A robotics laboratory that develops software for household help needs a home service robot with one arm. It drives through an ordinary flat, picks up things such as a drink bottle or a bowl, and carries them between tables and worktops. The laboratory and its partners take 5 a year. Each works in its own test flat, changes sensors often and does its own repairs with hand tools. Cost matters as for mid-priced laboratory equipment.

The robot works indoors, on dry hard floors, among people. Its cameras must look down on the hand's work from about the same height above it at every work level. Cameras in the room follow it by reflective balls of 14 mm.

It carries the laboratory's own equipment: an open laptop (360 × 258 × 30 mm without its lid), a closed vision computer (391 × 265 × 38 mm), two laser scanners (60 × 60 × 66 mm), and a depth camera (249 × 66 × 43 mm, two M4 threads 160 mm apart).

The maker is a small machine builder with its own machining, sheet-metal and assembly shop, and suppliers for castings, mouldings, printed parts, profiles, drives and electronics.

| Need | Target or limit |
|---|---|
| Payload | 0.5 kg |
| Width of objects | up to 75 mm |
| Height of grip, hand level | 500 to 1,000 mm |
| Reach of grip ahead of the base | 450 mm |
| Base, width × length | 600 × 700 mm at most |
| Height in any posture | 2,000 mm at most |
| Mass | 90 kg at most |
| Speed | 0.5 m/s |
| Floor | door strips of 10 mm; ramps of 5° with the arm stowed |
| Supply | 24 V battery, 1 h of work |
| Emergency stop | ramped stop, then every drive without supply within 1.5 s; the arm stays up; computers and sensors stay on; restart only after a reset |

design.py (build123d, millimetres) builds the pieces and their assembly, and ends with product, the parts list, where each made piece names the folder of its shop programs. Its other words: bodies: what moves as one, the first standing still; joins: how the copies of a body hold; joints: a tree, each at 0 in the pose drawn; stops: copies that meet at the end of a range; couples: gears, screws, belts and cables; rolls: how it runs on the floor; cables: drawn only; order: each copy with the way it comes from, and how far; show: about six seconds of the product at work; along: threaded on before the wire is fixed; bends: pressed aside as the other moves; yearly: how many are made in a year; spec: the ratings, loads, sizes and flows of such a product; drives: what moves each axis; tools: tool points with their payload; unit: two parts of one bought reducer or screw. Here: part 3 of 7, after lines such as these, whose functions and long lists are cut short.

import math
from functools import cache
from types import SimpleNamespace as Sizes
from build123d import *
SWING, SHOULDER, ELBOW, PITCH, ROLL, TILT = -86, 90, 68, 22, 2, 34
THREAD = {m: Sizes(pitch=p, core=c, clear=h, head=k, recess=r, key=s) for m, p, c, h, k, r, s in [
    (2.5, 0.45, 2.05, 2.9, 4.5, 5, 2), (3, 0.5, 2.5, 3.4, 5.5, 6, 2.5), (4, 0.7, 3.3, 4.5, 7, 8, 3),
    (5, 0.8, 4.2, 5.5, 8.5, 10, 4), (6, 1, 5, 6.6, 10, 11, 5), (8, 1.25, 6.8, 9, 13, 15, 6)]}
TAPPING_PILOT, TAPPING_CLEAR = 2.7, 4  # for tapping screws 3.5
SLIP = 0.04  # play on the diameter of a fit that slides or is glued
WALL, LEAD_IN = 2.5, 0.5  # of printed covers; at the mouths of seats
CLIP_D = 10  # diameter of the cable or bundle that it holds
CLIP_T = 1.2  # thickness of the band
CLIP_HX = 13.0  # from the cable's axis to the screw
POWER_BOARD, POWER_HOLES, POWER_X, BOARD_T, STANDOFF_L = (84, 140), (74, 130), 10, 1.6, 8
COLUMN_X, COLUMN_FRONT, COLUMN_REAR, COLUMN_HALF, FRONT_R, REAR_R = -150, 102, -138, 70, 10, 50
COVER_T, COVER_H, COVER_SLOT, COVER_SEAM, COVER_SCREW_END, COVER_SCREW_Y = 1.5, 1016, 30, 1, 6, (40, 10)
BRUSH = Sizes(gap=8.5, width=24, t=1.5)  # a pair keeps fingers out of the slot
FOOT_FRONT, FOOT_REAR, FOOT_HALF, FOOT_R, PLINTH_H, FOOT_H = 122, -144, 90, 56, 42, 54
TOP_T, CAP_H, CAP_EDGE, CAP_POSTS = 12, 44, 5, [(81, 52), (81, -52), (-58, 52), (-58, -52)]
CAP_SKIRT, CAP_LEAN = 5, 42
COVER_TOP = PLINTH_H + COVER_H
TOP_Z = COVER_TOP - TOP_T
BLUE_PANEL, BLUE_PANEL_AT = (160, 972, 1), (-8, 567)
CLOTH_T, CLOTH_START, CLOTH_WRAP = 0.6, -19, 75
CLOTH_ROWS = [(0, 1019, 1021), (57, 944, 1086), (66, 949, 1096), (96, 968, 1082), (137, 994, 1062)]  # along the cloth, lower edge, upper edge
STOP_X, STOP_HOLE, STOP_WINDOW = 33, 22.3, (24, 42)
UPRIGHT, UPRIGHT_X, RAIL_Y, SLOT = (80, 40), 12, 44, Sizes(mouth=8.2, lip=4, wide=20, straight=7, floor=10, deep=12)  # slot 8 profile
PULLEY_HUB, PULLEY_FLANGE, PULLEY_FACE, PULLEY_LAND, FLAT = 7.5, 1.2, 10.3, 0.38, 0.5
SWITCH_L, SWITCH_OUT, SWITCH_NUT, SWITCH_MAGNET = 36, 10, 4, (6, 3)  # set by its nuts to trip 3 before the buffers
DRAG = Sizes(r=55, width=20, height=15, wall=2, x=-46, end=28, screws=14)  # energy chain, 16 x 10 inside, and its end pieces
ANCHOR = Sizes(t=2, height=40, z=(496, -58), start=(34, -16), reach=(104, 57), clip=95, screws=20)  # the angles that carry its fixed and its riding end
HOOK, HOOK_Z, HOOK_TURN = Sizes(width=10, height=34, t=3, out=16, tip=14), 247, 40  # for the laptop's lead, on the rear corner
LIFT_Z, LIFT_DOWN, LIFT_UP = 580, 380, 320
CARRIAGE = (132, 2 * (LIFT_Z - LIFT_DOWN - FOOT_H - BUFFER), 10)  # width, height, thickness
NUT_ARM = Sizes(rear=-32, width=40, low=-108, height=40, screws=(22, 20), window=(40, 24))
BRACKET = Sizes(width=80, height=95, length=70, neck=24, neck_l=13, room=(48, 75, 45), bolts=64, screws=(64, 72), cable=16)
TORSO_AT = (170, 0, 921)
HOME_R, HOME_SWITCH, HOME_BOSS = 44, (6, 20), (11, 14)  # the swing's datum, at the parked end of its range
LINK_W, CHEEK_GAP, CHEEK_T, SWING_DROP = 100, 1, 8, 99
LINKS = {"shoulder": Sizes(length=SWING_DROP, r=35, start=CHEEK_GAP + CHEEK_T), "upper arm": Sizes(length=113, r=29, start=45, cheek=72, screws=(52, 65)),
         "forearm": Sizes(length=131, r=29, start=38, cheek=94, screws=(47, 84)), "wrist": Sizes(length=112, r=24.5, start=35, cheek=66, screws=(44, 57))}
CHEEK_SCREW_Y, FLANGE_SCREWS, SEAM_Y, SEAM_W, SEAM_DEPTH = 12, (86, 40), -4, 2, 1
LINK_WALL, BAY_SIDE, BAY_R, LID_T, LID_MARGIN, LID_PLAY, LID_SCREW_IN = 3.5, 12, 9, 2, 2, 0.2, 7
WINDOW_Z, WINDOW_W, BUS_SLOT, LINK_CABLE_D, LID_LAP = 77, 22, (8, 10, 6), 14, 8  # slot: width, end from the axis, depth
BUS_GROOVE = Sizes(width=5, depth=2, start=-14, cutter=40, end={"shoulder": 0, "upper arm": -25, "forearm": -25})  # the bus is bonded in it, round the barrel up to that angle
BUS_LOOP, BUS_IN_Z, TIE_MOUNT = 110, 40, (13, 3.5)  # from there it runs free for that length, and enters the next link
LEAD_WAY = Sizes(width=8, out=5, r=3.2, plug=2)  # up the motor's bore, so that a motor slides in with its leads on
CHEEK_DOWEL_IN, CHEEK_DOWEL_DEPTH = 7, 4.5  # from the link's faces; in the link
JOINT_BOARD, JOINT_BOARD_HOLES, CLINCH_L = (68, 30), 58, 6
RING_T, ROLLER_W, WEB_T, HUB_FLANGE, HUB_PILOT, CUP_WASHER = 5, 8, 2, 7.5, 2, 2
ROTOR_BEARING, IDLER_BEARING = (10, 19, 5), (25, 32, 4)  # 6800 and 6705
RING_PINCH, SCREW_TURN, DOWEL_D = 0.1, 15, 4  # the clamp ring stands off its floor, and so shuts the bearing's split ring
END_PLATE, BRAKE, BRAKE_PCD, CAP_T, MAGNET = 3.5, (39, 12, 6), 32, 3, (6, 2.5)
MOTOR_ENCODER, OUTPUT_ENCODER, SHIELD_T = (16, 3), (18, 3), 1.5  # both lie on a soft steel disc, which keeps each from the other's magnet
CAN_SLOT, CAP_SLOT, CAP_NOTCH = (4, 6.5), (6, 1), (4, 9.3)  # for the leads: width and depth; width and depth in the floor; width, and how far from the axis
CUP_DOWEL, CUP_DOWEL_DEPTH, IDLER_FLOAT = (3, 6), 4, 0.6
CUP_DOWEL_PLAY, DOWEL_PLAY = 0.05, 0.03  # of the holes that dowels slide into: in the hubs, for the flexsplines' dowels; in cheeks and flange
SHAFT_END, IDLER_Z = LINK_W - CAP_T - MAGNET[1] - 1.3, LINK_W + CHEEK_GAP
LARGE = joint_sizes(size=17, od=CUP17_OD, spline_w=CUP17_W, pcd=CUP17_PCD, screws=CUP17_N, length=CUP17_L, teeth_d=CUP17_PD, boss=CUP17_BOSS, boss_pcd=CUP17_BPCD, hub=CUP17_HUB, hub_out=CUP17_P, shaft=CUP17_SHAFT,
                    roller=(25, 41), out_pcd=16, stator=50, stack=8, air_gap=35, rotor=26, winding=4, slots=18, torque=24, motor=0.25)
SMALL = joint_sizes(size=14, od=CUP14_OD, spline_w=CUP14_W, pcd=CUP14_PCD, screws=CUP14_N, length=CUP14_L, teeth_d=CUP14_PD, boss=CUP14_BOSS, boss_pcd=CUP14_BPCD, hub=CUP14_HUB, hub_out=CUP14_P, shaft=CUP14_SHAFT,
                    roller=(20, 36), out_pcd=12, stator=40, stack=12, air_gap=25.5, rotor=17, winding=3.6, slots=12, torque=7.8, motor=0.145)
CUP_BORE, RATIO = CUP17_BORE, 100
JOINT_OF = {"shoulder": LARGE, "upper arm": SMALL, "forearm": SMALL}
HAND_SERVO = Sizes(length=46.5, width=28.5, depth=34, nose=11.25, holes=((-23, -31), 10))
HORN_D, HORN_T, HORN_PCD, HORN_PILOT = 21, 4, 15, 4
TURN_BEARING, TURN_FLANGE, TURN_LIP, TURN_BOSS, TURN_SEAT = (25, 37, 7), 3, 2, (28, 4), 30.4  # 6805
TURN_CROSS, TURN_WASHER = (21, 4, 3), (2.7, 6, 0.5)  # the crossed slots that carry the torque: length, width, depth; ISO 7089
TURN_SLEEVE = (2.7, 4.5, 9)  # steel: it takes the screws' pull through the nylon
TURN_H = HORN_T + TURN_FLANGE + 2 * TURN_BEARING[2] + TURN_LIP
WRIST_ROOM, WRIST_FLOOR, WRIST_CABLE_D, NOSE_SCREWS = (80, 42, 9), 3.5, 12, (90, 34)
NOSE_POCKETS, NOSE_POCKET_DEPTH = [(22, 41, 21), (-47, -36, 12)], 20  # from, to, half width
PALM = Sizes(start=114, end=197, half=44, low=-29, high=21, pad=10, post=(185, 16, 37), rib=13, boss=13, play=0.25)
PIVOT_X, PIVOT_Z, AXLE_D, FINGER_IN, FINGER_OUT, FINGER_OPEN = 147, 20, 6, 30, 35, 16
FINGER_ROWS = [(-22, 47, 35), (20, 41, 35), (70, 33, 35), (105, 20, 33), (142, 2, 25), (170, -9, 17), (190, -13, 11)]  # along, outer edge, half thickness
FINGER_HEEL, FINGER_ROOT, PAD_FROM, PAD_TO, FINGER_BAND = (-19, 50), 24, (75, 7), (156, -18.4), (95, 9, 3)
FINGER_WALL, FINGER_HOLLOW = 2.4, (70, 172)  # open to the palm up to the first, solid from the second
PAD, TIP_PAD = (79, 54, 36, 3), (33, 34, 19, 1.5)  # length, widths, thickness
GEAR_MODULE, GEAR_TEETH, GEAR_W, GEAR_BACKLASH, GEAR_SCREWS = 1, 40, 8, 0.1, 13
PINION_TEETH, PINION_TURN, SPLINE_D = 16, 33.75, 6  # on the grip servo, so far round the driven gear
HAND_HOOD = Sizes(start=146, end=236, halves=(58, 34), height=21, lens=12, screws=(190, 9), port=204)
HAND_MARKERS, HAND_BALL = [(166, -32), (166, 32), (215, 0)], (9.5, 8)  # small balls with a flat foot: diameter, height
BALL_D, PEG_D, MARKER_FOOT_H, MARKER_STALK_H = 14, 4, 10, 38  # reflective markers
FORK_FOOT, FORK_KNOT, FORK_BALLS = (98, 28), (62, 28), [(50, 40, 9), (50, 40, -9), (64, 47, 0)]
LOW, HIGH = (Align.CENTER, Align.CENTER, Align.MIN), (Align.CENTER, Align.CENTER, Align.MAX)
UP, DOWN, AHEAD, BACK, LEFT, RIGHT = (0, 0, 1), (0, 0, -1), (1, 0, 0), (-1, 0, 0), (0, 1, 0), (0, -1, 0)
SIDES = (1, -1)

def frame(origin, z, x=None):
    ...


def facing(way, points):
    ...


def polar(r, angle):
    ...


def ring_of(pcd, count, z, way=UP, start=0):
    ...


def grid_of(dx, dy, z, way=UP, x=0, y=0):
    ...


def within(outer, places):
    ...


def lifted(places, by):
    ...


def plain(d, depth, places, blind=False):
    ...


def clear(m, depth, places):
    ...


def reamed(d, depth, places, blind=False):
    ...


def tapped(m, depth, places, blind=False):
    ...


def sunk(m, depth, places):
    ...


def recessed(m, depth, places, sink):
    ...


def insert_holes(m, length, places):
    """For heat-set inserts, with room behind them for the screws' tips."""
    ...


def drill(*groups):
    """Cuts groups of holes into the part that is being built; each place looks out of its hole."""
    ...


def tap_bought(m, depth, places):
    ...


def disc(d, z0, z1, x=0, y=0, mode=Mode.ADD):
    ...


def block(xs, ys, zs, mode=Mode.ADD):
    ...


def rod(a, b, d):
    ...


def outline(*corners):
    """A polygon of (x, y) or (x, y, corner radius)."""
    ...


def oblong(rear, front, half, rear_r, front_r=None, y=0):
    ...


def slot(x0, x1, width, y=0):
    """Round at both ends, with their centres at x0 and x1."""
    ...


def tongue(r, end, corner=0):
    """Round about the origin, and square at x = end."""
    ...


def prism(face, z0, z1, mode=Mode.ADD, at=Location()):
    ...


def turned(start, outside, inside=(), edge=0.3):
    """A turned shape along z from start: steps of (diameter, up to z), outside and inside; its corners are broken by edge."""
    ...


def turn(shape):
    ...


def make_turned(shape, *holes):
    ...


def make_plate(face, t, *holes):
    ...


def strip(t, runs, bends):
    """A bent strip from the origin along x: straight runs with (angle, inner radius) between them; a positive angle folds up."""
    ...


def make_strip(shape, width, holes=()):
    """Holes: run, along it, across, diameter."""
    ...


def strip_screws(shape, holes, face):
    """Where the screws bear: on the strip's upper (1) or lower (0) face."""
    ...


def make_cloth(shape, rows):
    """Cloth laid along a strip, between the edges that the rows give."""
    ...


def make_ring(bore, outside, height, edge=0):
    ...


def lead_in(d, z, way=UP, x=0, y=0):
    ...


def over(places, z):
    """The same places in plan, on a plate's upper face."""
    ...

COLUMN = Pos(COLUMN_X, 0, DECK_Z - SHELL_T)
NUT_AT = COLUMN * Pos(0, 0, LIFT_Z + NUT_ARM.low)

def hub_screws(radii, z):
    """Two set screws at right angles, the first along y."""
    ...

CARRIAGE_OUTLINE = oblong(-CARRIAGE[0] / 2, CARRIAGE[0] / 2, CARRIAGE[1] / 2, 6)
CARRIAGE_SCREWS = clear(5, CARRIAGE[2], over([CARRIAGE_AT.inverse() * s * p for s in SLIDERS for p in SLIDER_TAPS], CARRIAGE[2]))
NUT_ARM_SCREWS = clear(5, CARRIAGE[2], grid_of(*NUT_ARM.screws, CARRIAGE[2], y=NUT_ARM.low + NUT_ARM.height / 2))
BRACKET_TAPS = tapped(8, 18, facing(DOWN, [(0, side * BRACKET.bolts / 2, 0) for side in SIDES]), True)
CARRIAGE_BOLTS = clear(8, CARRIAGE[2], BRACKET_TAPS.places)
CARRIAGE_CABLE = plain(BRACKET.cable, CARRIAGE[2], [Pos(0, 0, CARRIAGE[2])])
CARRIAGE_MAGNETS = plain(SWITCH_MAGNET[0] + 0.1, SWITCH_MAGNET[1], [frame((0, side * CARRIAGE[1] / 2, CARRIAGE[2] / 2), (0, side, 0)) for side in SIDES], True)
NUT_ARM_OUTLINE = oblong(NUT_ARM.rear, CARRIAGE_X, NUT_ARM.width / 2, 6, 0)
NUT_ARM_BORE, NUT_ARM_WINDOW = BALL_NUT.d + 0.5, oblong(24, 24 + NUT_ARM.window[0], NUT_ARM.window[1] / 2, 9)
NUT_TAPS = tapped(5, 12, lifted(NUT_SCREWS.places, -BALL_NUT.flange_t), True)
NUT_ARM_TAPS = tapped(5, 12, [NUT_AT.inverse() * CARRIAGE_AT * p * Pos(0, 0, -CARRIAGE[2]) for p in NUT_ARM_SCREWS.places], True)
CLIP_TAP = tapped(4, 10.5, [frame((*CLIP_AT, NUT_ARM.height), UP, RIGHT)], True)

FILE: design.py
ANCHOR_X = (UPRIGHT_X - UPRIGHT[0] / 2, NUT_ARM.rear)  # the fixed angle stands on the left upright, the riding one on the nut bracket
ANCHORS = [COLUMN * frame((x, side * start, z + ride), BACK, (0, side, 0)) for x, start, z, ride, side in zip(ANCHOR_X, ANCHOR.start, ANCHOR.z, (0, LIFT_Z), SIDES)]
ANCHOR_STRIPS = [strip(ANCHOR.t, (DRAG.r + DRAG.height / 2 - ANCHOR.t - start, reach + x - 2 * ANCHOR.t), [(90, ANCHOR.t)]) for x, start, reach in zip(ANCHOR_X, ANCHOR.start, ANCHOR.reach)]
ANCHOR_FEET = [[(0, RAIL_Y - ANCHOR.start[0], side * ANCHOR.screws / 2, THREAD[4].clear) for side in SIDES], [(0, side * ANCHOR.screws / 2 - ANCHOR.start[1], -ANCHOR.height / 2 + 5, THREAD[4].clear) for side in SIDES]]
ANCHOR_ENDS = [[(1, x - DRAG.x - 2 * ANCHOR.t, side * DRAG.screws / 2, THREAD[3].clear) for side in SIDES] for x in ANCHOR_X]
ANCHOR_CLIP_TAP = tapped(4, ANCHOR.t, [ANCHOR_STRIPS[0].frames[1] * Pos(ANCHOR.clip + ANCHOR_X[0] - 2 * ANCHOR.t, 0, ANCHOR.t)])
ANCHOR_SCREWS = [within(at, strip_screws(shape, holes, 1)) for at, shape, holes in zip(ANCHORS, ANCHOR_STRIPS, ANCHOR_FEET)]
ANCHOR_TAPS = tapped(4, 10, within(NUT_AT.inverse(), lifted(ANCHOR_SCREWS[1], -ANCHOR.t)), True)
CHAIN_ENDS = [at * shape.frames[1] * Pos(holes[0][1], 0, ANCHOR.t) for at, shape, holes in zip(ANCHORS, ANCHOR_STRIPS, ANCHOR_ENDS)]
CHAIN_END_TAPS = facing(DOWN, [(0, side * DRAG.screws / 2, 0) for side in SIDES])
CLIP_EYE = (CLIP_HX, 0, CLIP_D / 2 + CLIP_T)
BRACKET_OUTLINE = oblong(-BRACKET.width / 2, BRACKET.width / 2, BRACKET.height / 2, 6)
BRACKET_NECK = oblong(-BRACKET.neck / 2, BRACKET.neck / 2, BRACKET.height / 2 - 1, 3)
BRACKET_ROOM = oblong(-BRACKET.room[0] / 2, BRACKET.room[0] / 2, BRACKET.room[1] / 2, 9)
BRACKET_CABLE = plain(BRACKET.cable, BRACKET.length - BRACKET.room[2], facing(DOWN, [(0, 0, 0)]))
BRACKET_FRONT_TAPS = tapped(6, 14, grid_of(*BRACKET.screws, BRACKET.length), True)


def make_carriage_plate():
    return make_plate(CARRIAGE_OUTLINE, CARRIAGE[2], CARRIAGE_SCREWS, NUT_ARM_SCREWS, CARRIAGE_BOLTS, CARRIAGE_CABLE, CARRIAGE_MAGNETS)


def make_nut_bracket():
    with BuildPart() as arm:
        prism(NUT_ARM_OUTLINE, 0, NUT_ARM.height)
        prism(NUT_ARM_WINDOW, 0, NUT_ARM.height, Mode.SUBTRACT)
        disc(NUT_ARM_BORE, 0, NUT_ARM.height, mode=Mode.SUBTRACT)
        lead_in(NUT_ARM_BORE, 0, DOWN)
        drill(NUT_TAPS, NUT_ARM_TAPS, CLIP_TAP, ANCHOR_TAPS)
    return arm.part


def make_chain_anchor(k):
    """The fixed angle for k = 0, the riding one for 1."""
    with BuildPart() as angle:
        add(make_strip(ANCHOR_STRIPS[k], ANCHOR.height, ANCHOR_FEET[k] + ANCHOR_ENDS[k]))
        if k == 0:
            drill(ANCHOR_CLIP_TAP)
    return angle.part


def make_chain_end():
    c = DRAG
    with BuildPart() as end:
        block((-c.width / 2, c.width / 2), (-c.end / 2, c.end / 2), (0, c.height))
        block((c.wall - c.width / 2, c.width / 2 - c.wall), (-c.end, c.end), (c.wall + 1, c.height - c.wall + 0.5), Mode.SUBTRACT)
        tap_bought(3, c.wall + 1, CHAIN_END_TAPS)
    return end.part


def make_carriage_bracket():
    with BuildPart() as bracket:
        prism(BRACKET_NECK, 0, BRACKET.neck_l)
        prism(BRACKET_OUTLINE, BRACKET.neck_l, BRACKET.length)
        prism(BRACKET_ROOM, BRACKET.length - BRACKET.room[2], BRACKET.length, Mode.SUBTRACT)
        drill(BRACKET_TAPS, BRACKET_CABLE, BRACKET_FRONT_TAPS)
    return bracket.part


# ---- Column covers
COVER = strip(COVER_T, (COLUMN_HALF - COVER_SLOT / 2 - FRONT_R, COLUMN_FRONT - COLUMN_REAR - FRONT_R - REAR_R, COLUMN_HALF - REAR_R - COVER_SEAM / 2), [(90, FRONT_R - COVER_T), (90, REAR_R - COVER_T)])
COVER_HOLES = [(run, x, end * (COVER_H / 2 - COVER_SCREW_END), THREAD[4].clear) for run, x in ((0, COVER_SCREW_Y[0] - COVER_SLOT / 2), (2, COLUMN_HALF - REAR_R - COVER_SCREW_Y[1])) for end in SIDES]
COVERS = [COLUMN * frame((COLUMN_FRONT, side * COVER_SLOT / 2, PLINTH_H + COVER_H / 2), BACK, (0, side, 0)) for side in SIDES]
BLUE_PANELS = [COLUMN * frame((BLUE_PANEL_AT[0], side * COLUMN_HALF, BLUE_PANEL_AT[1]), (0, side, 0), AHEAD) for side in SIDES]
BLUE_OUTLINE = oblong(-BLUE_PANEL[0] / 2, BLUE_PANEL[0] / 2, BLUE_PANEL[1] / 2, 1.5)
COLUMN_CLOTH = strip(CLOTH_T, (CLOTH_START - COLUMN_REAR - REAR_R, 2), [(CLOTH_WRAP, REAR_R + BLUE_PANEL[2])])
COLUMN_CLOTH_AT = COLUMN * frame((CLOTH_START, -COLUMN_HALF - BLUE_PANEL[2] - CLOTH_T, 0), LEFT, BACK)
HOOK_AT = COLUMN * Pos(COLUMN_REAR + REAR_R, REAR_R - COLUMN_HALF, HOOK_Z) * Rot(0, 0, 180 + HOOK_TURN)
CAP_AT = COLUMN * Pos(0, 0, COVER_TOP)
CAP_SCREWS = recessed(4, CAP_H, [Pos(*p, CAP_H) for p in CAP_POSTS], CAP_H - 6)
CAP_SLOPE = Pos(COLUMN_REAR, 0, CAP_SKIRT) * Rot(0, -CAP_LEAN, 0)
STOP_AT = CAP_AT * Pos(STOP_X, 0, CAP_H)


def make_column_cover():
    return make_strip(COVER, COVER_H, COVER_HOLES)


BRUSHES = [COLUMN * Pos(COLUMN_FRONT - COVER_T - BRUSH.t / 2, 0, 0) * Rot(0, 0, 90 - 90 * side) for side in SIDES]


def make_slot_brush():
    """Its bristles part round the carriage's neck."""
    with BuildPart() as brush:
        block((-BRUSH.t / 2, BRUSH.t / 2), (BRUSH.gap / 2, BRUSH.gap / 2 + BRUSH.width), (FOOT_H + 1, TOP_Z - 1))
        block((-BRUSH.t, BRUSH.t), (0, BRACKET.neck / 2 + 0.3), (LIFT_Z - BRACKET.height / 2, LIFT_Z + BRACKET.height / 2), Mode.SUBTRACT)
    return brush.part


def make_blue_panel():
    return make_plate(BLUE_OUTLINE, BLUE_PANEL[2])


def make_cable_hook():
    """About the axis of the corner that it sticks to."""
    h, r = HOOK, REAR_R
    side = outline((r - 1, 0), (r + h.out, 0, 4), (r + h.out, h.tip, 1), (r + h.out - h.t, h.tip, 1), (r + h.out - h.t, h.t, 1), (r + h.t, h.t, 1), (r + h.t, h.height, 2), (r - 1, h.height))
    with BuildPart() as hook:
        prism(side, -h.width / 2, h.width / 2, at=Plane.XZ.location)
        disc(2 * r, 0, h.height, mode=Mode.SUBTRACT)
    return hook.part


def make_column_cloth():
    return make_cloth(COLUMN_CLOTH, CLOTH_ROWS)

def cap_body(wall):
    """The column's section, cut off by a slope at the rear."""
    with BuildPart() as body:
        prism(oblong(COLUMN_REAR + wall, COLUMN_FRONT - wall, COLUMN_HALF - wall, REAR_R - wall, FRONT_R - wall), -wall, CAP_H - wall)
        fillet(body.edges().group_by(Axis.Z)[-1], CAP_EDGE - wall)
        split(bisect_by=Plane(CAP_SLOPE).offset(-wall), keep=Keep.BOTTOM)
    return body.part


def make_cap_cloth():
    with BuildPart() as cloth:
        prism(cap_cloth_outline(), 0, CLOTH_T)
    return cloth.part


def cap_cloth_outline():
    return (CAP_SLOPE.inverse() * cap_body(0)).faces().filter_by(Plane.XY)[0]


def make_column_cap():
    with BuildPart() as cap:
        add(cap_body(0))
        add(cap_body(WALL), mode=Mode.SUBTRACT)
        for x, y in CAP_POSTS:
            disc(13, 0, CAP_H - 1, x, y)
        drill(CAP_SCREWS, plain(STOP_HOLE, 2 * WALL, [Pos(STOP_X, 0, CAP_H)]))
    return cap.part


def make_stop_body():
    return make_turned(turned(-13, [(22, 0), (29, 21)], [(0, 13), (18.3, 21)], 0.8))


def make_stop_head():
    with BuildPart() as head:
        disc(40, 26, 39)
        fillet(head.edges().group_by(Axis.Z)[-1], 7)
        fillet(head.edges().group_by(Axis.Z)[0], 2)
        disc(18, 18, 27)
    return head.part


def make_stop_contacts():
    with BuildPart() as contacts:
        prism(oblong(-14.5, 14.5, 14.5, 2), -19, -13.5)
        add(Pos(0, 0, -13.5) * make_ring(22, 28, 13.5 - WALL))
        for side in SIDES:
            block((0.2 * side, 10 * side), (-19, 19), (-47, -19))
    return contacts.part


def make_marker_ball():
    with BuildPart() as ball:
        Sphere(BALL_D / 2)
        disc(PEG_D, -BALL_D, 0, mode=Mode.SUBTRACT)
    return ball.part


def make_hand_marker():
    d, height = HAND_BALL
    with BuildPart() as ball:
        with Locations((0, 0, height - d / 2)):
            Sphere(d / 2)
        disc(d, -d, 0, mode=Mode.SUBTRACT)
    return ball.part


def peg(root, ball):
    """A stalk that ends in a marker's hole, and so stands along the marker's own z."""
    rod(root, ball, PEG_D - 0.1)


def ball_on(root, ball):
    return frame(ball, Vector(ball) - Vector(root))


def make_marker_foot(height):
    with BuildPart() as foot:
        with PolarLocations(0, 3):
            Box(14, 7, 2, align=(Align.MIN, Align.CENTER, Align.MIN))
        disc(14, 0, 2)
        peg((0, 0, 1), (0, 0, height))
    return foot.part


# ---- Frames of torso and arm: each link has one at the joint that moves it, and one at the joint that it houses
TORSO = Pos(*TORSO_AT)
SWUNG = TORSO * Rot(0, 0, SWING)
AT_SHOULDER = SWUNG * Pos(0, LINK_W / 2, -SWING_DROP) * Rot(90, 0, 0) * Rot(0, 0, -90)
UPPER_ARM = AT_SHOULDER * Rot(0, 0, SHOULDER)
AT_ELBOW = UPPER_ARM * Pos(LINKS["upper arm"].length, 0, 0)
FOREARM = AT_ELBOW * Rot(0, 0, ELBOW)
AT_WRIST = FOREARM * Pos(LINKS["forearm"].length, 0, 0)
WRIST = AT_WRIST * Rot(0, 0, PITCH)
HAND = WRIST * Pos(0, 0, LINK_W / 2) * Rot(ROLL, 0, 0)
HOUSED, DRIVEN = [TORSO, AT_SHOULDER, AT_ELBOW, AT_WRIST], [SWUNG, UPPER_ARM, FOREARM, WRIST]  # swing, shoulder, elbow, wrist pitch
JOINTS = [LARGE, LARGE, SMALL, SMALL]


# ---- Joint parts; z from the link's output face
def spline_screws(j, z):
    return ring_of(j.pcd, j.screws, z, DOWN, SCREW_TURN)


def clamp_screws(j):
    return recessed(3, RING_T, spline_screws(j, 0), 3.2)


def housing_holes(j):
    return clear(3, j.seat - RING_T - RING_PINCH, spline_screws(j, RING_T + RING_PINCH))


def housing_bore(j, end):
    return [(j.od + 2.2, RING_T + RING_PINCH), (j.roller[1], RING_T + ROLLER_W), (j.roller[1] - 5, RING_T + ROLLER_W + WEB_T), (j.room, j.seat), (j.od, end)]


def bore_housing(j, end):
    for (d, z1), (_, z0) in zip(housing_bore(j, end), [(0, 0), *housing_bore(j, end)]):
        disc(d, z0, z1, mode=Mode.SUBTRACT)
    lead_in(j.roller[1], RING_T + RING_PINCH, DOWN)
    lead_in(j.od, end)
    drill(housing_holes(j))


def clamp_ring(j):
    return turned(0, [(j.od + 2, RING_T)], [(j.roller[1] - 5, RING_T)])


def make_clamp_ring(j):
    return make_turned(clamp_ring(j), clamp_screws(j))


def hub_spacer(j):
    return turned(-CHEEK_GAP, [(j.roller[0] + 5, RING_T)], [(j.roller[0] + 0.1, RING_T)])


def make_hub_spacer(j):
    return make_turned(hub_spacer(j))


HUB_Z = -CHEEK_GAP - HUB_PILOT


def output_hub(j):
    return turned(HUB_Z, [(j.roller[0], RING_T + ROLLER_W), (round(j.boss) + 2, j.boss_z), (CUP_BORE - SLIP, j.boss_z + 2.5)])


def output_screws(j, z):
    return ring_of(j.out_pcd, 3, z, DOWN, 60)


def output_dowels(j, z):
    return ring_of(j.out_pcd, 3, z, DOWN)


def cup_dowels(j):
    """The dowels are pressed into the flexspline, flush with its floor, and slide into these holes; they take what torque is beyond the screws' grip."""
    return reamed(CUP_DOWEL[0] + CUP_DOWEL_PLAY, CUP_DOWEL_DEPTH, ring_of(j.boss_pcd, 3, j.boss_z, start=30), True)


def hub_holes(j):
    return [tapped(4, 9, output_screws(j, HUB_Z), True), reamed(DOWEL_D, 5, output_dowels(j, HUB_Z), True), tapped(3, 5.8, ring_of(j.boss_pcd, 6, j.boss_z), True), cup_dowels(j)]


def make_output_hub(j):
    return make_turned(output_hub(j), *hub_holes(j))


def cup_floor(j):
    return 0.084 * j.teeth_d


def cup_washer(j):
    return turned(j.boss_z + cup_floor(j), [(round(j.boss), j.boss_z + cup_floor(j) + CUP_WASHER)], [(CUP_BORE, j.boss_z + cup_floor(j) + CUP_WASHER)], 0.2)


def cup_screws(j):
    return clear(3, CUP_WASHER, ring_of(j.boss_pcd, 6, cup_washer(j).end))


def make_cup_washer(j):
    return make_turned(cup_washer(j), cup_screws(j))


def generator_screws(j, r):
    return hub_screws((r, r), j.can_z + j.hub_out / 2)


def make_roller_ring(j, outer):
    bore, outside = j.roller
    mid = (bore + outside) / 2
    return make_ring(mid + 0.2, outside, ROLLER_W, 0.4) if outer else make_ring(bore, mid - 0.8, ROLLER_W, 0.4)


def motor_can(j):
    inside = [(j.room, j.can_z + 5.2), (ROTOR_BEARING[1] - 3.5, j.bearing_z), (ROTOR_BEARING[1] + SLIP, j.bearing_z + ROTOR_BEARING[2]), (j.stator - 2.4, j.stack_z), (j.stator + 0.05, j.plate_z)]
    return turned(j.can_z, [(j.od - SLIP, j.plate_z)], inside)


def can_holes(j):
    """For the spline's and the cap's screws, and the key of the generator's set screws."""
    return [tapped(3, 9, spline_screws(j, j.can_z), True), tapped(2.5, 7, ring_of(j.can_pcd, 3, j.plate_z), True), plain(2.5, (j.od - j.room) / 2 + 1, generator_screws(j, j.od / 2))]


def make_motor_can(j):
    with BuildPart() as can:
        turn(motor_can(j))
        drill(*can_holes(j))
        block((-j.od, 0), (-CAN_SLOT[0] / 2, CAN_SLOT[0] / 2), (j.plate_z - CAN_SLOT[1], j.plate_z), Mode.SUBTRACT)  # the stator's lead drops into it
    return can.part


def make_stator(j):
    coil = (j.air_gap + 2.6, j.stator - 3.2)
    with BuildPart() as stator:
        turn(turned(j.stack_z - j.winding, [(coil[1], j.stack_z), (j.stator, j.stack_z + j.stack), (coil[1], j.stack_z + j.stack + j.winding)],
                    [(coil[0], j.stack_z), (j.air_gap, j.stack_z + j.stack), (coil[0], j.stack_z + j.stack + j.winding)], 0.4))
        with Locations((0, 0, j.stack_z)):
            with PolarLocations(j.air_gap / 2, j.slots):
                Box(2, 1.2, j.stack, align=LOW, mode=Mode.SUBTRACT)
    return stator.part


def make_rotor(j):
    return make_turned(turned(j.stack_z, [(j.air_gap - 1, j.stack_z + j.stack)], [(j.rotor, j.stack_z + j.stack)]))


def rear_bearing_z(j):
    return j.brake_z - 1 - ROTOR_BEARING[2]


def rotor_shaft(j):
    journal, collar = ROTOR_BEARING[0], ROTOR_BEARING[0] + 2.5
    return turned(j.seat + 0.2, [(j.shaft - SLIP / 2, j.can_z + j.hub_out), (journal, j.bearing_z + ROTOR_BEARING[2]), (collar, j.stack_z - 2), (j.rotor + 3, j.stack_z), (j.rotor - SLIP, j.stack_z + j.stack),
                                 (collar, rear_bearing_z(j)), (journal, j.brake_z - 0.5), (BRAKE[2] - SLIP, SHAFT_END)])


def shaft_tap(j):
    return tapped(3, 8, facing(DOWN, [(0, 0, j.seat + 0.2)]), True)


def make_rotor_shaft(j):
    with BuildPart() as shaft:
        turn(rotor_shaft(j))
        drill(shaft_tap(j))
        block((-BRAKE[2], BRAKE[2]), (BRAKE[2] / 2 - FLAT - SLIP / 2, BRAKE[2]), (j.brake_z + 0.5, SHAFT_END), Mode.SUBTRACT)  # the flat that carries the brake's disc
    return shaft.part


def end_plate(j):
    return turned(j.plate_z - 2.5, [(ROTOR_BEARING[1] + 4, j.plate_z - 1.2), (j.stator, j.plate_z), (j.od - 0.2, j.brake_z)], [(ROTOR_BEARING[1] + SLIP, j.brake_z - 1), (ROTOR_BEARING[1] - 3.5, j.brake_z)])


def end_plate_holes(j):
    return [clear(2.5, END_PLATE, ring_of(j.can_pcd, 3, j.brake_z)), tapped(2.5, END_PLATE + 1.2, ring_of(BRAKE_PCD, 3, j.brake_z, start=60))]


def make_end_plate(j):
    return make_turned(end_plate(j), *end_plate_holes(j))


BRAKE_SCREWS = recessed(2.5, BRAKE[1], ring_of(BRAKE_PCD, 3, BRAKE[1], start=60), 4)


def make_brake():
    return make_turned(turned(0, [(BRAKE[0], BRAKE[1])], [(12, 1.5), (26.6, 4), (12, BRAKE[1])]), BRAKE_SCREWS)


def make_brake_disc():
    with BuildPart() as part:
        turn(turned(0.5, [(11, 1.55), (26, 3.95), (11, 8)], [(BRAKE[2], 8)], 0.2))
        block((-BRAKE[2] / 2, BRAKE[2] / 2), (BRAKE[2] / 2 - FLAT, BRAKE[2] / 2 + 0.5), (0.5, 8))
    return part.part


def idler_cap(j):
    return turned(j.brake_z, [(j.od - SLIP, LINK_W), (IDLER_BEARING[0] + 2, IDLER_Z), (IDLER_BEARING[0], IDLER_Z + IDLER_BEARING[2])],
                  [(j.stator + 0.6, LINK_W - CAP_T), (MOTOR_ENCODER[0] + 0.1, LINK_W), (OUTPUT_ENCODER[0] + 0.1, IDLER_Z + IDLER_BEARING[2])])


def cap_screws(j):
    return sunk(2.5, LINK_W - j.brake_z, ring_of(j.can_pcd, 3, LINK_W))


def make_idler_cap(j):
    """The encoders' leads run down the notch, along the floor over the brake, and out by the slot, which is open at the rim."""
    with BuildPart() as cap:
        turn(idler_cap(j))
        drill(cap_screws(j))
        prism(slot(-j.od, 0, CAP_SLOT[0]), j.brake_z, LINK_W - CAP_T + CAP_SLOT[1], Mode.SUBTRACT)
        prism(slot(-CAP_NOTCH[1], 0, CAP_NOTCH[0]), LINK_W - CAP_T, IDLER_Z + IDLER_BEARING[2], Mode.SUBTRACT)
    return cap.part


SHIELD_OUTLINE = Face(Wire.make_circle(OUTPUT_ENCODER[0] / 2))


def make_encoder_shield():
    return make_plate(SHIELD_OUTLINE, SHIELD_T)


# ---- Links; each is built about the joint that it houses
def link_end(name):
    return LINKS[name].start - LINKS[name].length


def link_outline(name):
    return tongue(LINKS[name].r, link_end(name), 1.5)


def bay_ends(name):
    return link_end(name) + LINK_WALL, -JOINT_OF[name].od / 2 - LINK_WALL


def lid_at(name):
    """The lid's outer face: x along the link, y across it, z into the link."""
    return frame((0, -LINKS[name].r, LINK_W / 2), LEFT, AHEAD)


def lid_outline(name, play=0):
    rear, front = bay_ends(name)
    return oblong(rear - 2 + play, front + LID_LAP - play, LINK_W / 2 - LID_MARGIN - play, 4 - play)


def bay_outline(name):
    return oblong(*bay_ends(name), LINK_W / 2 - BAY_SIDE, BAY_R)


def window_outline(name):
    """The way from the bay into the motor's bore, for its leads."""
    return oblong(bay_ends(name)[1] - 12, bay_ends(name)[1] + LID_LAP - 1.5, WINDOW_W / 2, 4.5, y=LINK_W / 2 - WINDOW_Z)


def bus_slot(name):
    """The way out from under the lid and onto the barrel."""
    return oblong(bay_ends(name)[1] - 8, -BUS_SLOT[1], BUS_SLOT[0] / 2, 3, y=LINK_W / 2 - WINDOW_Z)


def lead_way(name):
    wall = -JOINT_OF[name].od / 2
    return oblong(wall - LEAD_WAY.out, wall + LEAD_WAY.width, LEAD_WAY.width / 2, LEAD_WAY.r)


LEAD_WAY_FLOOR, LEAD_PLUG_OUTLINE = WINDOW_Z + WINDOW_W / 2 - 5, oblong(-LEAD_WAY.out, 0, LEAD_WAY.width / 2, LEAD_WAY.r, 0)


def make_lead_plug():
    return make_plate(LEAD_PLUG_OUTLINE, LEAD_WAY.plug)


def groove_path(name):
    """The middle of the disc that cuts the bus's groove: along the lid's face, and round the barrel."""
    g = BUS_GROOVE
    r = LINKS[name].r - g.depth + g.cutter / 2
    return [Vector(g.start, -r), Vector(0, -r), Vector(polar(r, (g.end[name] - 90) / 2)), Vector(polar(r, g.end[name]))]


def groove_outline(name):
    a, *arc = groove_path(name)
    with BuildSketch() as sketch:
        SlotArc(Wire([Edge.make_line(a, arc[0]), Edge.make_three_point_arc(*arc)]), BUS_GROOVE.cutter)
    return sketch.face()


def lid_screws(name):
    rear, front = bay_ends(name)
    return sunk(3, LID_T, grid_of(front - rear - 8, LINK_W - 2 * LID_SCREW_IN, 0, DOWN, x=(rear + front) / 2))


def board_at(name):
    return Pos(bay_ends(name)[1] - 3 - JOINT_BOARD[1] / 2, 0, 0) * Rot(0, 0, 90)


LID_GROMMET = Pos(bay_ends("shoulder")[0] + 9, 0, 0)
JOINT_BOARD_POSTS = [Pos(side * JOINT_BOARD_HOLES / 2, 0, 0) for side in SIDES]


def lid_cuts(name):
    lead = [plain(LINK_CABLE_D, LID_T, lifted([LID_GROMMET], LID_T))] if name == "shoulder" else []
    return [plain(4.2, LID_T, within(board_at(name), lifted(JOINT_BOARD_POSTS, LID_T))), *lead]  # for clinch standoffs


def make_lid(name):
    return make_plate(lid_outline(name, LID_PLAY), LID_T, lid_screws(name), *lid_cuts(name))


def cheek_screw_places(name, z, way):
    return facing(way, [(x, side * CHEEK_SCREW_Y, z) for x in LINKS[name].screws for side in SIDES])


def cheek_dowel_places(name, z, way):
    return facing(way, [(sum(LINKS[name].screws) / 2, side * (LINKS[name].r - CHEEK_DOWEL_IN), z) for side in SIDES])


def link_dowels(name, at):
    """They locate both cheeks, and take the drive cheek's torque."""
    return reamed(DOWEL_D, CHEEK_DOWEL_DEPTH, within(at, cheek_dowel_places(name, 0, DOWN) + cheek_dowel_places(name, LINK_W, UP)), True)


def lid_taps(name):
    return tapped(3, 7, within(lid_at(name), lifted(lid_screws(name).places, -LID_T)), True)


def link_taps(name):
    if name == "shoulder":
        return [tapped(4, 10, [frame((link_end(name), i * FLANGE_SCREWS[1] / 2, (LINK_W + k * FLANGE_SCREWS[0]) / 2), BACK) for i in SIDES for k in SIDES], True)]
    places = cheek_screw_places(name, 0, DOWN) + cheek_screw_places(name, LINK_W, UP)
    root = Pos(-LINKS[name].length, 0, 0)
    return [tapped(4, 8.5, within(root, places), True), link_dowels(name, root), plain(LINK_CABLE_D, LINK_WALL, facing(BACK, [(link_end(name), 0, BUS_IN_Z)]))]


def make_tie_mount():
    width, height = TIE_MOUNT
    with BuildPart() as mount:
        prism(oblong(-width / 2, width / 2, width / 2, 1.5), 0, 1)
        block((-width / 4, width / 4), (-width / 4, width / 4), (1, height))
        block((-width, width), (-1.5, 1.5), (1, height - 1), Mode.SUBTRACT)
    return mount.part


def seam_span():
    return link_end("shoulder") - SEAM_W, -LARGE.od / 2 - 4


def make_link(name):
    link, j = LINKS[name], JOINT_OF[name]
    with BuildPart() as part:
        prism(link_outline(name), 0, LINK_W)
        bore_housing(j, LINK_W)
        prism(lid_outline(name), 0, LID_T, Mode.SUBTRACT, lid_at(name))
        prism(bay_outline(name), 0, 2 * link.r - LINK_WALL, Mode.SUBTRACT, lid_at(name))
        prism(window_outline(name), 0, link.r + 4, Mode.SUBTRACT, lid_at(name))
        prism(bus_slot(name), 0, LID_T + BUS_SLOT[2], Mode.SUBTRACT, lid_at(name))
        prism(lead_way(name), LEAD_WAY_FLOOR, LINK_W, Mode.SUBTRACT)
        prism(groove_outline(name), WINDOW_Z - BUS_GROOVE.width / 2, WINDOW_Z + BUS_GROOVE.width / 2, Mode.SUBTRACT)
        drill(lid_taps(name), *link_taps(name))
        if name == "shoulder":
            for z in (0, LINK_W):
                prism(oblong(*seam_span(), SEAM_W / 2, SEAM_W / 2 - 0.05, y=SEAM_Y), z - SEAM_DEPTH, z + SEAM_DEPTH, Mode.SUBTRACT)
        if name == "upper arm":  # the seam across the elbow
            block((link.r - SEAM_DEPTH, link.r), (SEAM_Y - SEAM_W / 2, SEAM_Y + SEAM_W / 2), (0, LINK_W), Mode.SUBTRACT)
    return part.part


def make_joint_board():
    return make_plate(oblong(-JOINT_BOARD[0] / 2, JOINT_BOARD[0] / 2, JOINT_BOARD[1] / 2, 3), BOARD_T, plain(3.2, BOARD_T, lifted(JOINT_BOARD_POSTS, BOARD_T)))


# ---- Cheeks; z from the seat on the link outward
CHEEK_OUT, CHEEK_EDGE = CHEEK_GAP + CHEEK_T, 1.2
DRIVING = {"upper arm": LARGE, "forearm": SMALL, "wrist": SMALL}
DRIVE_SIDE, IDLER_SIDE = Rot(180, 0, 0), Pos(0, 0, LINK_W)
IDLER_POCKET = [(IDLER_BEARING[1] + SLIP / 2, CHEEK_GAP + IDLER_BEARING[2] + IDLER_FLOAT), (MAGNET[0] + 0.1, CHEEK_OUT - 1.2)]  # diameter, up to z; the bearing's outer ring floats


def cheek_outline(name):
    return tongue(LINKS[name].r, LINKS[name].cheek, 5)


def cheek_screws(name):
    return sunk(4, CHEEK_OUT, cheek_screw_places(name, CHEEK_OUT, UP))


def cheek_dowels(name):
    return reamed(DOWEL_D + DOWEL_PLAY, 4, cheek_dowel_places(name, 0, DOWN), True)


def hub_seat_holes(j):
    return [sunk(4, CHEEK_OUT + HUB_Z, within(DRIVE_SIDE, output_screws(j, -CHEEK_OUT))), reamed(DOWEL_D + DOWEL_PLAY, 3.6, output_dowels(j, -HUB_Z), True)]


def seat_hub(j):
    disc(j.roller[0] + SLIP, 0, -HUB_Z, mode=Mode.SUBTRACT)
    lead_in(j.roller[0] + SLIP, CHEEK_GAP, DOWN)
    drill(*hub_seat_holes(j))


def make_cheek(name, driven):
    link = LINKS[name]
    with BuildPart() as cheek:
        prism(cheek_outline(name), 0, CHEEK_OUT)
        chamfer(cheek.edges().group_by(Axis.Z)[-1], CHEEK_EDGE)
        block((-LINK_W, link.start), (-LINK_W, LINK_W), (0, CHEEK_GAP), Mode.SUBTRACT)
        drill(cheek_screws(name), cheek_dowels(name))
        if driven:
            seat_hub(DRIVING[name])
        else:
            for d, z in IDLER_POCKET:
                disc(d, 0, z, mode=Mode.SUBTRACT)
            lead_in(IDLER_POCKET[0][0], CHEEK_GAP, DOWN)
    return cheek.part


FLANGE_OUTLINE = oblong(-LINKS["shoulder"].r, LINKS["shoulder"].r, LINK_W / 2, 2)
FLANGE_HOLES = sunk(4, CHEEK_T, grid_of(*FLANGE_SCREWS[::-1], CHEEK_GAP, DOWN))
HOME_POCKET = plain(SWITCH_MAGNET[0] + 0.1, SWITCH_MAGNET[1], facing(DOWN, [(0, HOME_R, CHEEK_GAP)]))
KEY_WAYS = [(p.position.X, p.position.Y) for p in within(Rot(0, 0, SWING), FLANGE_HOLES.places)]  # with the arm parked, a straight driver reaches the flange's screws through the shelf


def make_shoulder_flange():
    with BuildPart() as flange:
        prism(FLANGE_OUTLINE, CHEEK_GAP, CHEEK_OUT)
        drill(FLANGE_HOLES, HOME_POCKET)
        seat_hub(LARGE)
    return flange.part


# ---- Servos and turntables; z from the servo's face along its output
def servo_holes(s, z, way):
    return facing(way, [(x, side * s.holes[1], z) for x in s.holes[0] for side in SIDES])


def horn_holes(z, way=UP):
    return ring_of(HORN_PCD, 4, z, way, 45)


def make_servo(s):
    with BuildPart() as case:
        prism(oblong(s.nose - s.length, s.nose, s.width / 2, 3), -s.depth, 0)
        disc(8.2, -5, 0, mode=Mode.SUBTRACT)
        tap_bought(3, 7, servo_holes(s, 0, UP) + servo_holes(s, -s.depth, DOWN))
    return case.part


def make_horn():
    with BuildPart() as horn:
        turn(turned(-5, [(8, 0.2), (HORN_D, HORN_T), (HORN_PILOT, HORN_T + 2)], edge=0.2))
        tap_bought(2.5, HORN_T - 0.2, horn_holes(HORN_T))
    return horn.part


TURN_BEARINGS = [Pos(0, 0, HORN_T + TURN_FLANGE + k * TURN_BEARING[2]) for k in (0, 1)]
TURN_BOSS_Z = TURN_H - TURN_LIP
TURN_SHAFT = turned(HORN_T, [(TURN_BOSS[0], HORN_T + TURN_FLANGE), (TURN_BEARING[0], TURN_BOSS_Z - 0.1)], [(HORN_PILOT + 0.1, TURN_BOSS_Z - 0.1)])
TURN_SHAFT_HOLES = clear(2.5, TURN_BOSS_Z - HORN_T, horn_holes(HORN_T, DOWN))
TURN_THROAT = TURN_BEARING[1] - 4
TURN_SCREWS = horn_holes(TURN_SEAT)


def cross(play, at, mode):
    length, width, depth = TURN_CROSS
    for angle in (0, 90):
        prism(slot((width - length) / 2, (length - width) / 2, width - 2 * play), TURN_SHAFT.end - depth + 2 * play, TURN_BOSS_Z, mode, at * Rot(0, 0, angle))


def make_turntable_shaft():
    with BuildPart() as shaft:
        turn(TURN_SHAFT)
        drill(TURN_SHAFT_HOLES)
        cross(0, Location(), Mode.SUBTRACT)
    return shaft.part


def turntable_screws(s):
    return recessed(3, TURN_H, servo_holes(s, TURN_H, UP), 3.5)


def bore_turntable(s):
    disc(TURN_BEARING[1] + SLIP, 0, TURN_BOSS_Z, mode=Mode.SUBTRACT)
    disc(TURN_THROAT, 0, TURN_H, mode=Mode.SUBTRACT)
    lead_in(TURN_BEARING[1] + SLIP, 0, DOWN)
    drill(turntable_screws(s))


def boss_for_turntable(at, through):
    """What a palm or a bracket needs to be screwed through the turntable's shaft to the horn."""
    with Locations(at * Pos(0, 0, TURN_BOSS_Z)):
        Cylinder(TURN_BOSS[0] / 2, TURN_BOSS[1], align=LOW)
    cross(0.1, at, Mode.ADD)
    places = within(at, horn_holes(through))
    drill(plain(TURN_SLEEVE[1] + 0.1, through - TURN_BOSS_Z, places), plain(TURN_WASHER[1] + 0.6, through - TURN_SEAT + TURN_WASHER[2], places))


# ---- Wrist; in housing and nose z runs along the link from the servo's face
ROLL_X = LINKS["wrist"].length - TURN_H
ROLL_SERVO = frame((ROLL_X, 0, LINK_W / 2), AHEAD, UP)
WRIST_DEPTH = ROLL_X - LINKS["wrist"].start
WRIST_OUTLINE = oblong(-LINK_W / 2, LINK_W / 2, LINKS["wrist"].r, 2)
WRIST_BAY = oblong(-WRIST_ROOM[0] / 2, WRIST_ROOM[0] / 2, WRIST_ROOM[1] / 2, WRIST_ROOM[2])
NOSE_INSERTS = grid_of(*NOSE_SCREWS, 0)
NOSE_POCKET_OUTLINES = [oblong(*pocket, 4.5) for pocket in NOSE_POCKETS]
NOSE_HOLES = recessed(3, TURN_H, grid_of(*NOSE_SCREWS, TURN_H), 4)
WRIST_INSERTS = within(ROLL_SERVO.inverse(), cheek_screw_places("wrist", 0, DOWN) + cheek_screw_places("wrist", LINK_W, UP))
WRIST_DOWELS = link_dowels("wrist", ROLL_SERVO.inverse())
WRIST_CABLE_IN = plain(WRIST_CABLE_D, WRIST_FLOOR, facing(DOWN, [(BUS_IN_Z - LINK_W / 2, 0, -WRIST_DEPTH)]))
WRIST_CABLE_OUT = plain(WRIST_CABLE_D, WRIST_FLOOR + 0.5, facing(RIGHT, [(WINDOW_Z - LINK_W / 2 - 4, -LINKS["wrist"].r, -12)]))


def make_wrist_housing():
    with BuildPart() as housing:
        prism(WRIST_OUTLINE, -WRIST_DEPTH, 0)
        prism(WRIST_BAY, WRIST_FLOOR - WRIST_DEPTH, 0, Mode.SUBTRACT)
        drill(*insert_holes(3, 6, NOSE_INSERTS), *insert_holes(4, 8, WRIST_INSERTS), WRIST_DOWELS, WRIST_CABLE_IN, WRIST_CABLE_OUT)
    return housing.part


def make_wrist_nose():
    with BuildPart() as nose:
        prism(WRIST_OUTLINE, 0, TURN_H)
        for pocket in NOSE_POCKET_OUTLINES:
            prism(pocket, 0, NOSE_POCKET_DEPTH, Mode.SUBTRACT)
        bore_turntable(HAND_SERVO)
        drill(NOSE_HOLES)
    return nose.part


FORK_AT = WRIST * frame((0, -LINKS["wrist"].r, LINK_W / 2), RIGHT, AHEAD)
FORK_ROOT = (FORK_KNOT[0], 0, FORK_KNOT[1])
FORK_TIPS = [(x, y, z) for x, z, y in FORK_BALLS]


def make_marker_fork():
    with BuildPart() as fork:
        prism(oblong(FORK_FOOT[0] - 7, FORK_FOOT[0] + 7, FORK_FOOT[1] + 6, 4), 0, 3)
        for side in SIDES:
            rod((FORK_FOOT[0], side * FORK_FOOT[1], 2), FORK_ROOT, PEG_D)
        with Locations(FORK_ROOT):
            Box(2 * PEG_D, 2 * PEG_D, 2 * PEG_D)
        for tip in FORK_TIPS:
            peg(FORK_ROOT, tip)
    return fork.part


# ---- Hand
GEAR_Y, GRIP_RATIO = FINGER_IN - GEAR_W, GEAR_TEETH / PINION_TEETH
PINION = Vector(PIVOT_X, PIVOT_Z) + Vector(polar(GEAR_MODULE * (GEAR_TEETH + PINION_TEETH) / 2, -PINION_TURN))  # x and z
GRIP_SERVO = frame((PINION.X, PALM.high, PINION.Y), LEFT, UP)
PINION_AT = GRIP_SERVO * Pos(0, 0, GEAR_Y - PALM.high) * Rot(0, 0, 180 / PINION_TEETH)
PALM_TURNTABLE = frame((ROLL_X, 0, 0), AHEAD, UP)
GRIP_SCREWS = recessed(3, PALM.high - HAND_SERVO.depth - PALM.low, within(GRIP_SERVO, servo_holes(HAND_SERVO, PALM.low - PALM.high, DOWN)), 10)
FINGERS = [frame((PIVOT_X, 0, side * PIVOT_Z), (0, -side, 0), AHEAD) for side in SIDES]  # the driven one, the idle one
GEARS = [frame((PIVOT_X, GEAR_Y, side * PIVOT_Z), LEFT, (side, 0, 0)) for side in SIDES]
AXLES = facing(LEFT, [(PIVOT_X, -FINGER_OUT, side * PIVOT_Z) for side in SIDES])
AXLE_BOSS = (0.2 - FINGER_IN, GEAR_Y - 0.2)
AXLE_HOLES = reamed(AXLE_D, AXLE_BOSS[1] - AXLE_BOSS[0], facing(RIGHT, [(PIVOT_X, AXLE_BOSS[0], side * PIVOT_Z) for side in SIDES]))
HOOD_TAPS = facing(LEFT, [(HAND_HOOD.screws[0], PALM.post[2], side * HAND_HOOD.screws[1]) for side in SIDES])
ACROSS = frame((0, 0, 0), LEFT, AHEAD)  # x along the hand, z to its back


def make_palm():
    p, s = PALM, HAND_SERVO
    rise, rear = (p.low + 1, p.high), PINION.X - s.width / 2 - p.play - WALL

    def nest(by):
        return oblong(s.nose - s.length - by, s.nose + by, s.width / 2 + by, 1)
    with BuildPart() as palm:
        prism(oblong(p.start, p.end, p.half, 4, 10), p.low, p.high, at=ACROSS)
        fillet(palm.edges().group_by(Axis.Y)[0], 3)
        prism(oblong(p.start + WALL, p.end - WALL, p.half - WALL, 4 - WALL, 10 - WALL), p.low + WALL, p.high, Mode.SUBTRACT, ACROSS)
        for side in SIDES:  # ribs from the pad to the axles, the servo and the sides
            block((p.start + 1, rear + 1), rise, (side * p.rib, side * (p.rib + WALL)))
            block((PIVOT_X - WALL / 2, PIVOT_X + WALL / 2), rise, (side * PIVOT_Z, side * (p.half - 1)))
            block((PIVOT_X, rear + 1), rise, (side * p.rib, side * (PIVOT_Z - 2)))
            rod(*[(PIVOT_X, y, side * PIVOT_Z) for y in AXLE_BOSS], p.boss)
        block((p.start + 1, p.start + p.pad), (-p.rib, p.rib), (-p.rib - 1, p.rib + 1))
        prism(nest(p.play + WALL), rise[0] - p.high, 0, at=GRIP_SERVO)
        block((p.post[0], p.end), (p.high - 4, p.post[2]), (-p.post[1], p.post[1]))
        prism(nest(p.play), -s.depth, 0, Mode.SUBTRACT, GRIP_SERVO)
        block((rear - 1, PINION.X + s.width / 2 - 1), (p.low + WALL, p.high), (-p.rib + 2, p.rib - 2), Mode.SUBTRACT)
        boss_for_turntable(PALM_TURNTABLE, p.start + p.pad - ROLL_X)
        drill(GRIP_SCREWS, plain(TAPPING_PILOT, 12, HOOD_TAPS), AXLE_HOLES, plain(10, 2 * WALL, within(GRIP_SERVO, facing(AHEAD, [(s.nose + p.play + WALL, 0, -s.depth / 2)]))),  # for the servo's lead
              plain(TURN_WASHER[1] + 0.6, p.end - PINION.X, within(PALM_TURNTABLE, horn_holes(p.end - ROLL_X))))  # the turntable's screws go straight in
    return palm.part


GEAR_TAPS = tapped(3, GEAR_W, [Pos(side * GEAR_SCREWS, 0, GEAR_W) for side in SIDES])
GEAR_BLANK = turned(0, [(GEAR_MODULE * (GEAR_TEETH + 2), GEAR_W)], [(AXLE_D + 0.1, GEAR_W)], 0)
GEAR_PHASE = 90 / GEAR_TEETH  # a quarter of a pitch, so that two of the same gear mesh


def gear_outline(teeth):
    pitch = GEAR_MODULE * teeth / 2
    base, root, tip = pitch * math.cos(math.radians(20)), pitch - 1.25 * GEAR_MODULE, pitch + GEAR_MODULE

    def involute(r):
        a = math.acos(min(base / r, 1))
        return math.degrees(math.tan(a) - a)
    half = 90 / teeth - math.degrees(GEAR_BACKLASH / 2 / pitch) + involute(pitch)
    edges, step = [], 360 / teeth
    for k in range(teeth):
        rise, fall, then = [[polar(r, n * step + side * (half - involute(r))) for r in (root, pitch, tip)] for n, side in ((k, -1), (k, 1), (k + 1, -1))]
        edges += [Edge.make_three_point_arc(*rise), Edge.make_line(rise[2], fall[2]), Edge.make_three_point_arc(*fall[::-1]), Edge.make_line(fall[0], then[0])]
    return Face(Wire(edges))


def make_finger_gear():
    with BuildPart() as gear:
        prism(gear_outline(GEAR_TEETH), 0, GEAR_W, at=Rot(0, 0, GEAR_PHASE))
        drill(plain(AXLE_D + 0.1, GEAR_W, [Pos(0, 0, GEAR_W)]), GEAR_TAPS)
    return gear.part

def make_grip_pinion():
    return make_plate(gear_outline(PINION_TEETH), GEAR_W, plain(SPLINE_D, GEAR_W - 2, facing(DOWN, [(0, 0, 0)])), clear(3, 2, [Pos(0, 0, GEAR_W)]))


def make_servo_shaft():
    end = FINGER_IN - 2 - PALM.high
    return make_turned(turned(-5, [(8, 0.5), (SPLINE_D, end)], edge=0.2), plain(3, 6, [Pos(0, 0, end)]))


PAD_AT = frame((*PAD_FROM, 0), Vector(PAD_TO[1] - PAD_FROM[1], PAD_FROM[0] - PAD_TO[0]), Vector(PAD_TO) - Vector(PAD_FROM))
TIP_PAD_AT = frame((FINGER_ROWS[-1][0] - TIP_PAD[0], PAD_TO[1], 0), RIGHT, AHEAD)


def finger_screws(side):
    return sunk(3, FINGER_OUT - FINGER_IN, facing((0, 0, -side), [(end * GEAR_SCREWS, 0, -side * FINGER_OUT) for end in SIDES]))


def make_finger(side):
    """About its pivot: x along it, y outward. The gear lies against the plate at -side * z."""
    def body(wall):
        inner = -PIVOT_Z - 4
        rows = [(x, y - wall, half - wall, min(8, 0.55 * half, 0.45 * (y - inner)) - wall / 2) for x, y, half in FINGER_ROWS]
        return [Plane.YZ.offset(x) * outline((inner, -half), (y, -half, r), (y, half, r), (inner, half)) for x, y, half, r in rows]
    lobe, end, top, wall, (opening, tip), (band, width, depth) = PIVOT_Z - 0.4, FINGER_ROWS[-1][0], FINGER_HEEL[1], FINGER_WALL, FINGER_HOLLOW, FINGER_BAND
    floor, across = FINGER_ROWS[3][1] + 4 - depth, (-2 * FINGER_OUT, 2 * FINGER_OUT)
    with BuildPart() as side_view:
        prism(outline((0, 0), (-lobe, 0), FINGER_HEEL, (end, top), (end, PAD_TO[1]), PAD_TO, (*PAD_FROM, 20), (FINGER_ROOT, PAD_FROM[1], 8), (12, -4)), *across)
        disc(2 * lobe, *across)
    with BuildPart() as hollow:
        loft(body(wall))
        with BuildPart(mode=Mode.INTERSECT):
            prism(outline((FINGER_ROOT, -top), (opening, -top), (opening, PAD_FROM[1] + wall), *[(x, y + wall) for x, y in (PAD_FROM, PAD_TO)], (tip, PAD_TO[1] + wall), (tip, top), (FINGER_ROOT, top)), *across)
            block((-2 * lobe, FINGER_ROOT), (-top, top), (-FINGER_IN, FINGER_IN))
        block((band - width / 2 - wall, band + width / 2 + wall), (floor - wall, top), across, Mode.SUBTRACT)
    with BuildPart() as finger:
        loft(body(0))
        add(side_view.part, mode=Mode.INTERSECT)
        for way in SIDES:  # the plates at the pivot are flat
            block((-2 * lobe, PAD_FROM[0]), (-2 * lobe, top), (way * FINGER_OUT, way * 2 * FINGER_OUT), Mode.SUBTRACT)
        add(hollow.part, mode=Mode.SUBTRACT)
        block((band - width / 2, band + width / 2), (floor, top), across, Mode.SUBTRACT)
        disc(AXLE_D + 0.3, *across, mode=Mode.SUBTRACT)
        drill(finger_screws(side))
    return finger.part


def pad_outline(pad):
    length, root, tip, _ = pad
    return outline((0, -root / 2, 3), (length, -tip / 2, 3), (length, tip / 2, 3), (0, root / 2, 3))


def make_finger_pad(pad):
    return make_plate(pad_outline(pad), pad[3])


HAND_HOOD_AT = ACROSS * Pos(0, 0, PALM.post[2])
HAND_HOOD_SCREWS = Sizes(kind="recessed", d=TAPPING_CLEAR, mouth=7.5, depth=HAND_HOOD.height, sink=HAND_HOOD.height - 3, places=over(within(ACROSS.inverse(), HOOD_TAPS), HAND_HOOD.height))
HAND_CAMERA_AT = Pos(HAND_HOOD.end - WALL, 0, HAND_HOOD.height - WALL)


def make_hand_hood():
    h = HAND_HOOD

    def plan(wall):
        return outline((h.start + wall, wall - h.halves[0], 8 - wall), (h.end - wall, wall - h.halves[1], 16 - wall), (h.end - wall, h.halves[1] - wall, 16 - wall), (h.start + wall, h.halves[0] - wall, 8 - wall))
    with BuildPart() as hood:
        prism(plan(0), 0, h.height)
        fillet(hood.edges().group_by(Axis.Z)[-1], 5)
        prism(plan(WALL), 0, h.height - WALL, Mode.SUBTRACT)
        for p in HAND_HOOD_SCREWS.places:
            disc(12, 0, h.height - 1, p.position.X, p.position.Y)
        drill(HAND_HOOD_SCREWS, plain(h.lens, 2 * WALL, facing(AHEAD, [(h.end, 0, h.height / 2)])), plain(7, 26, facing(RIGHT, [(h.port, -h.halves[0], h.height / 2 - 2)])))
    return hood.part
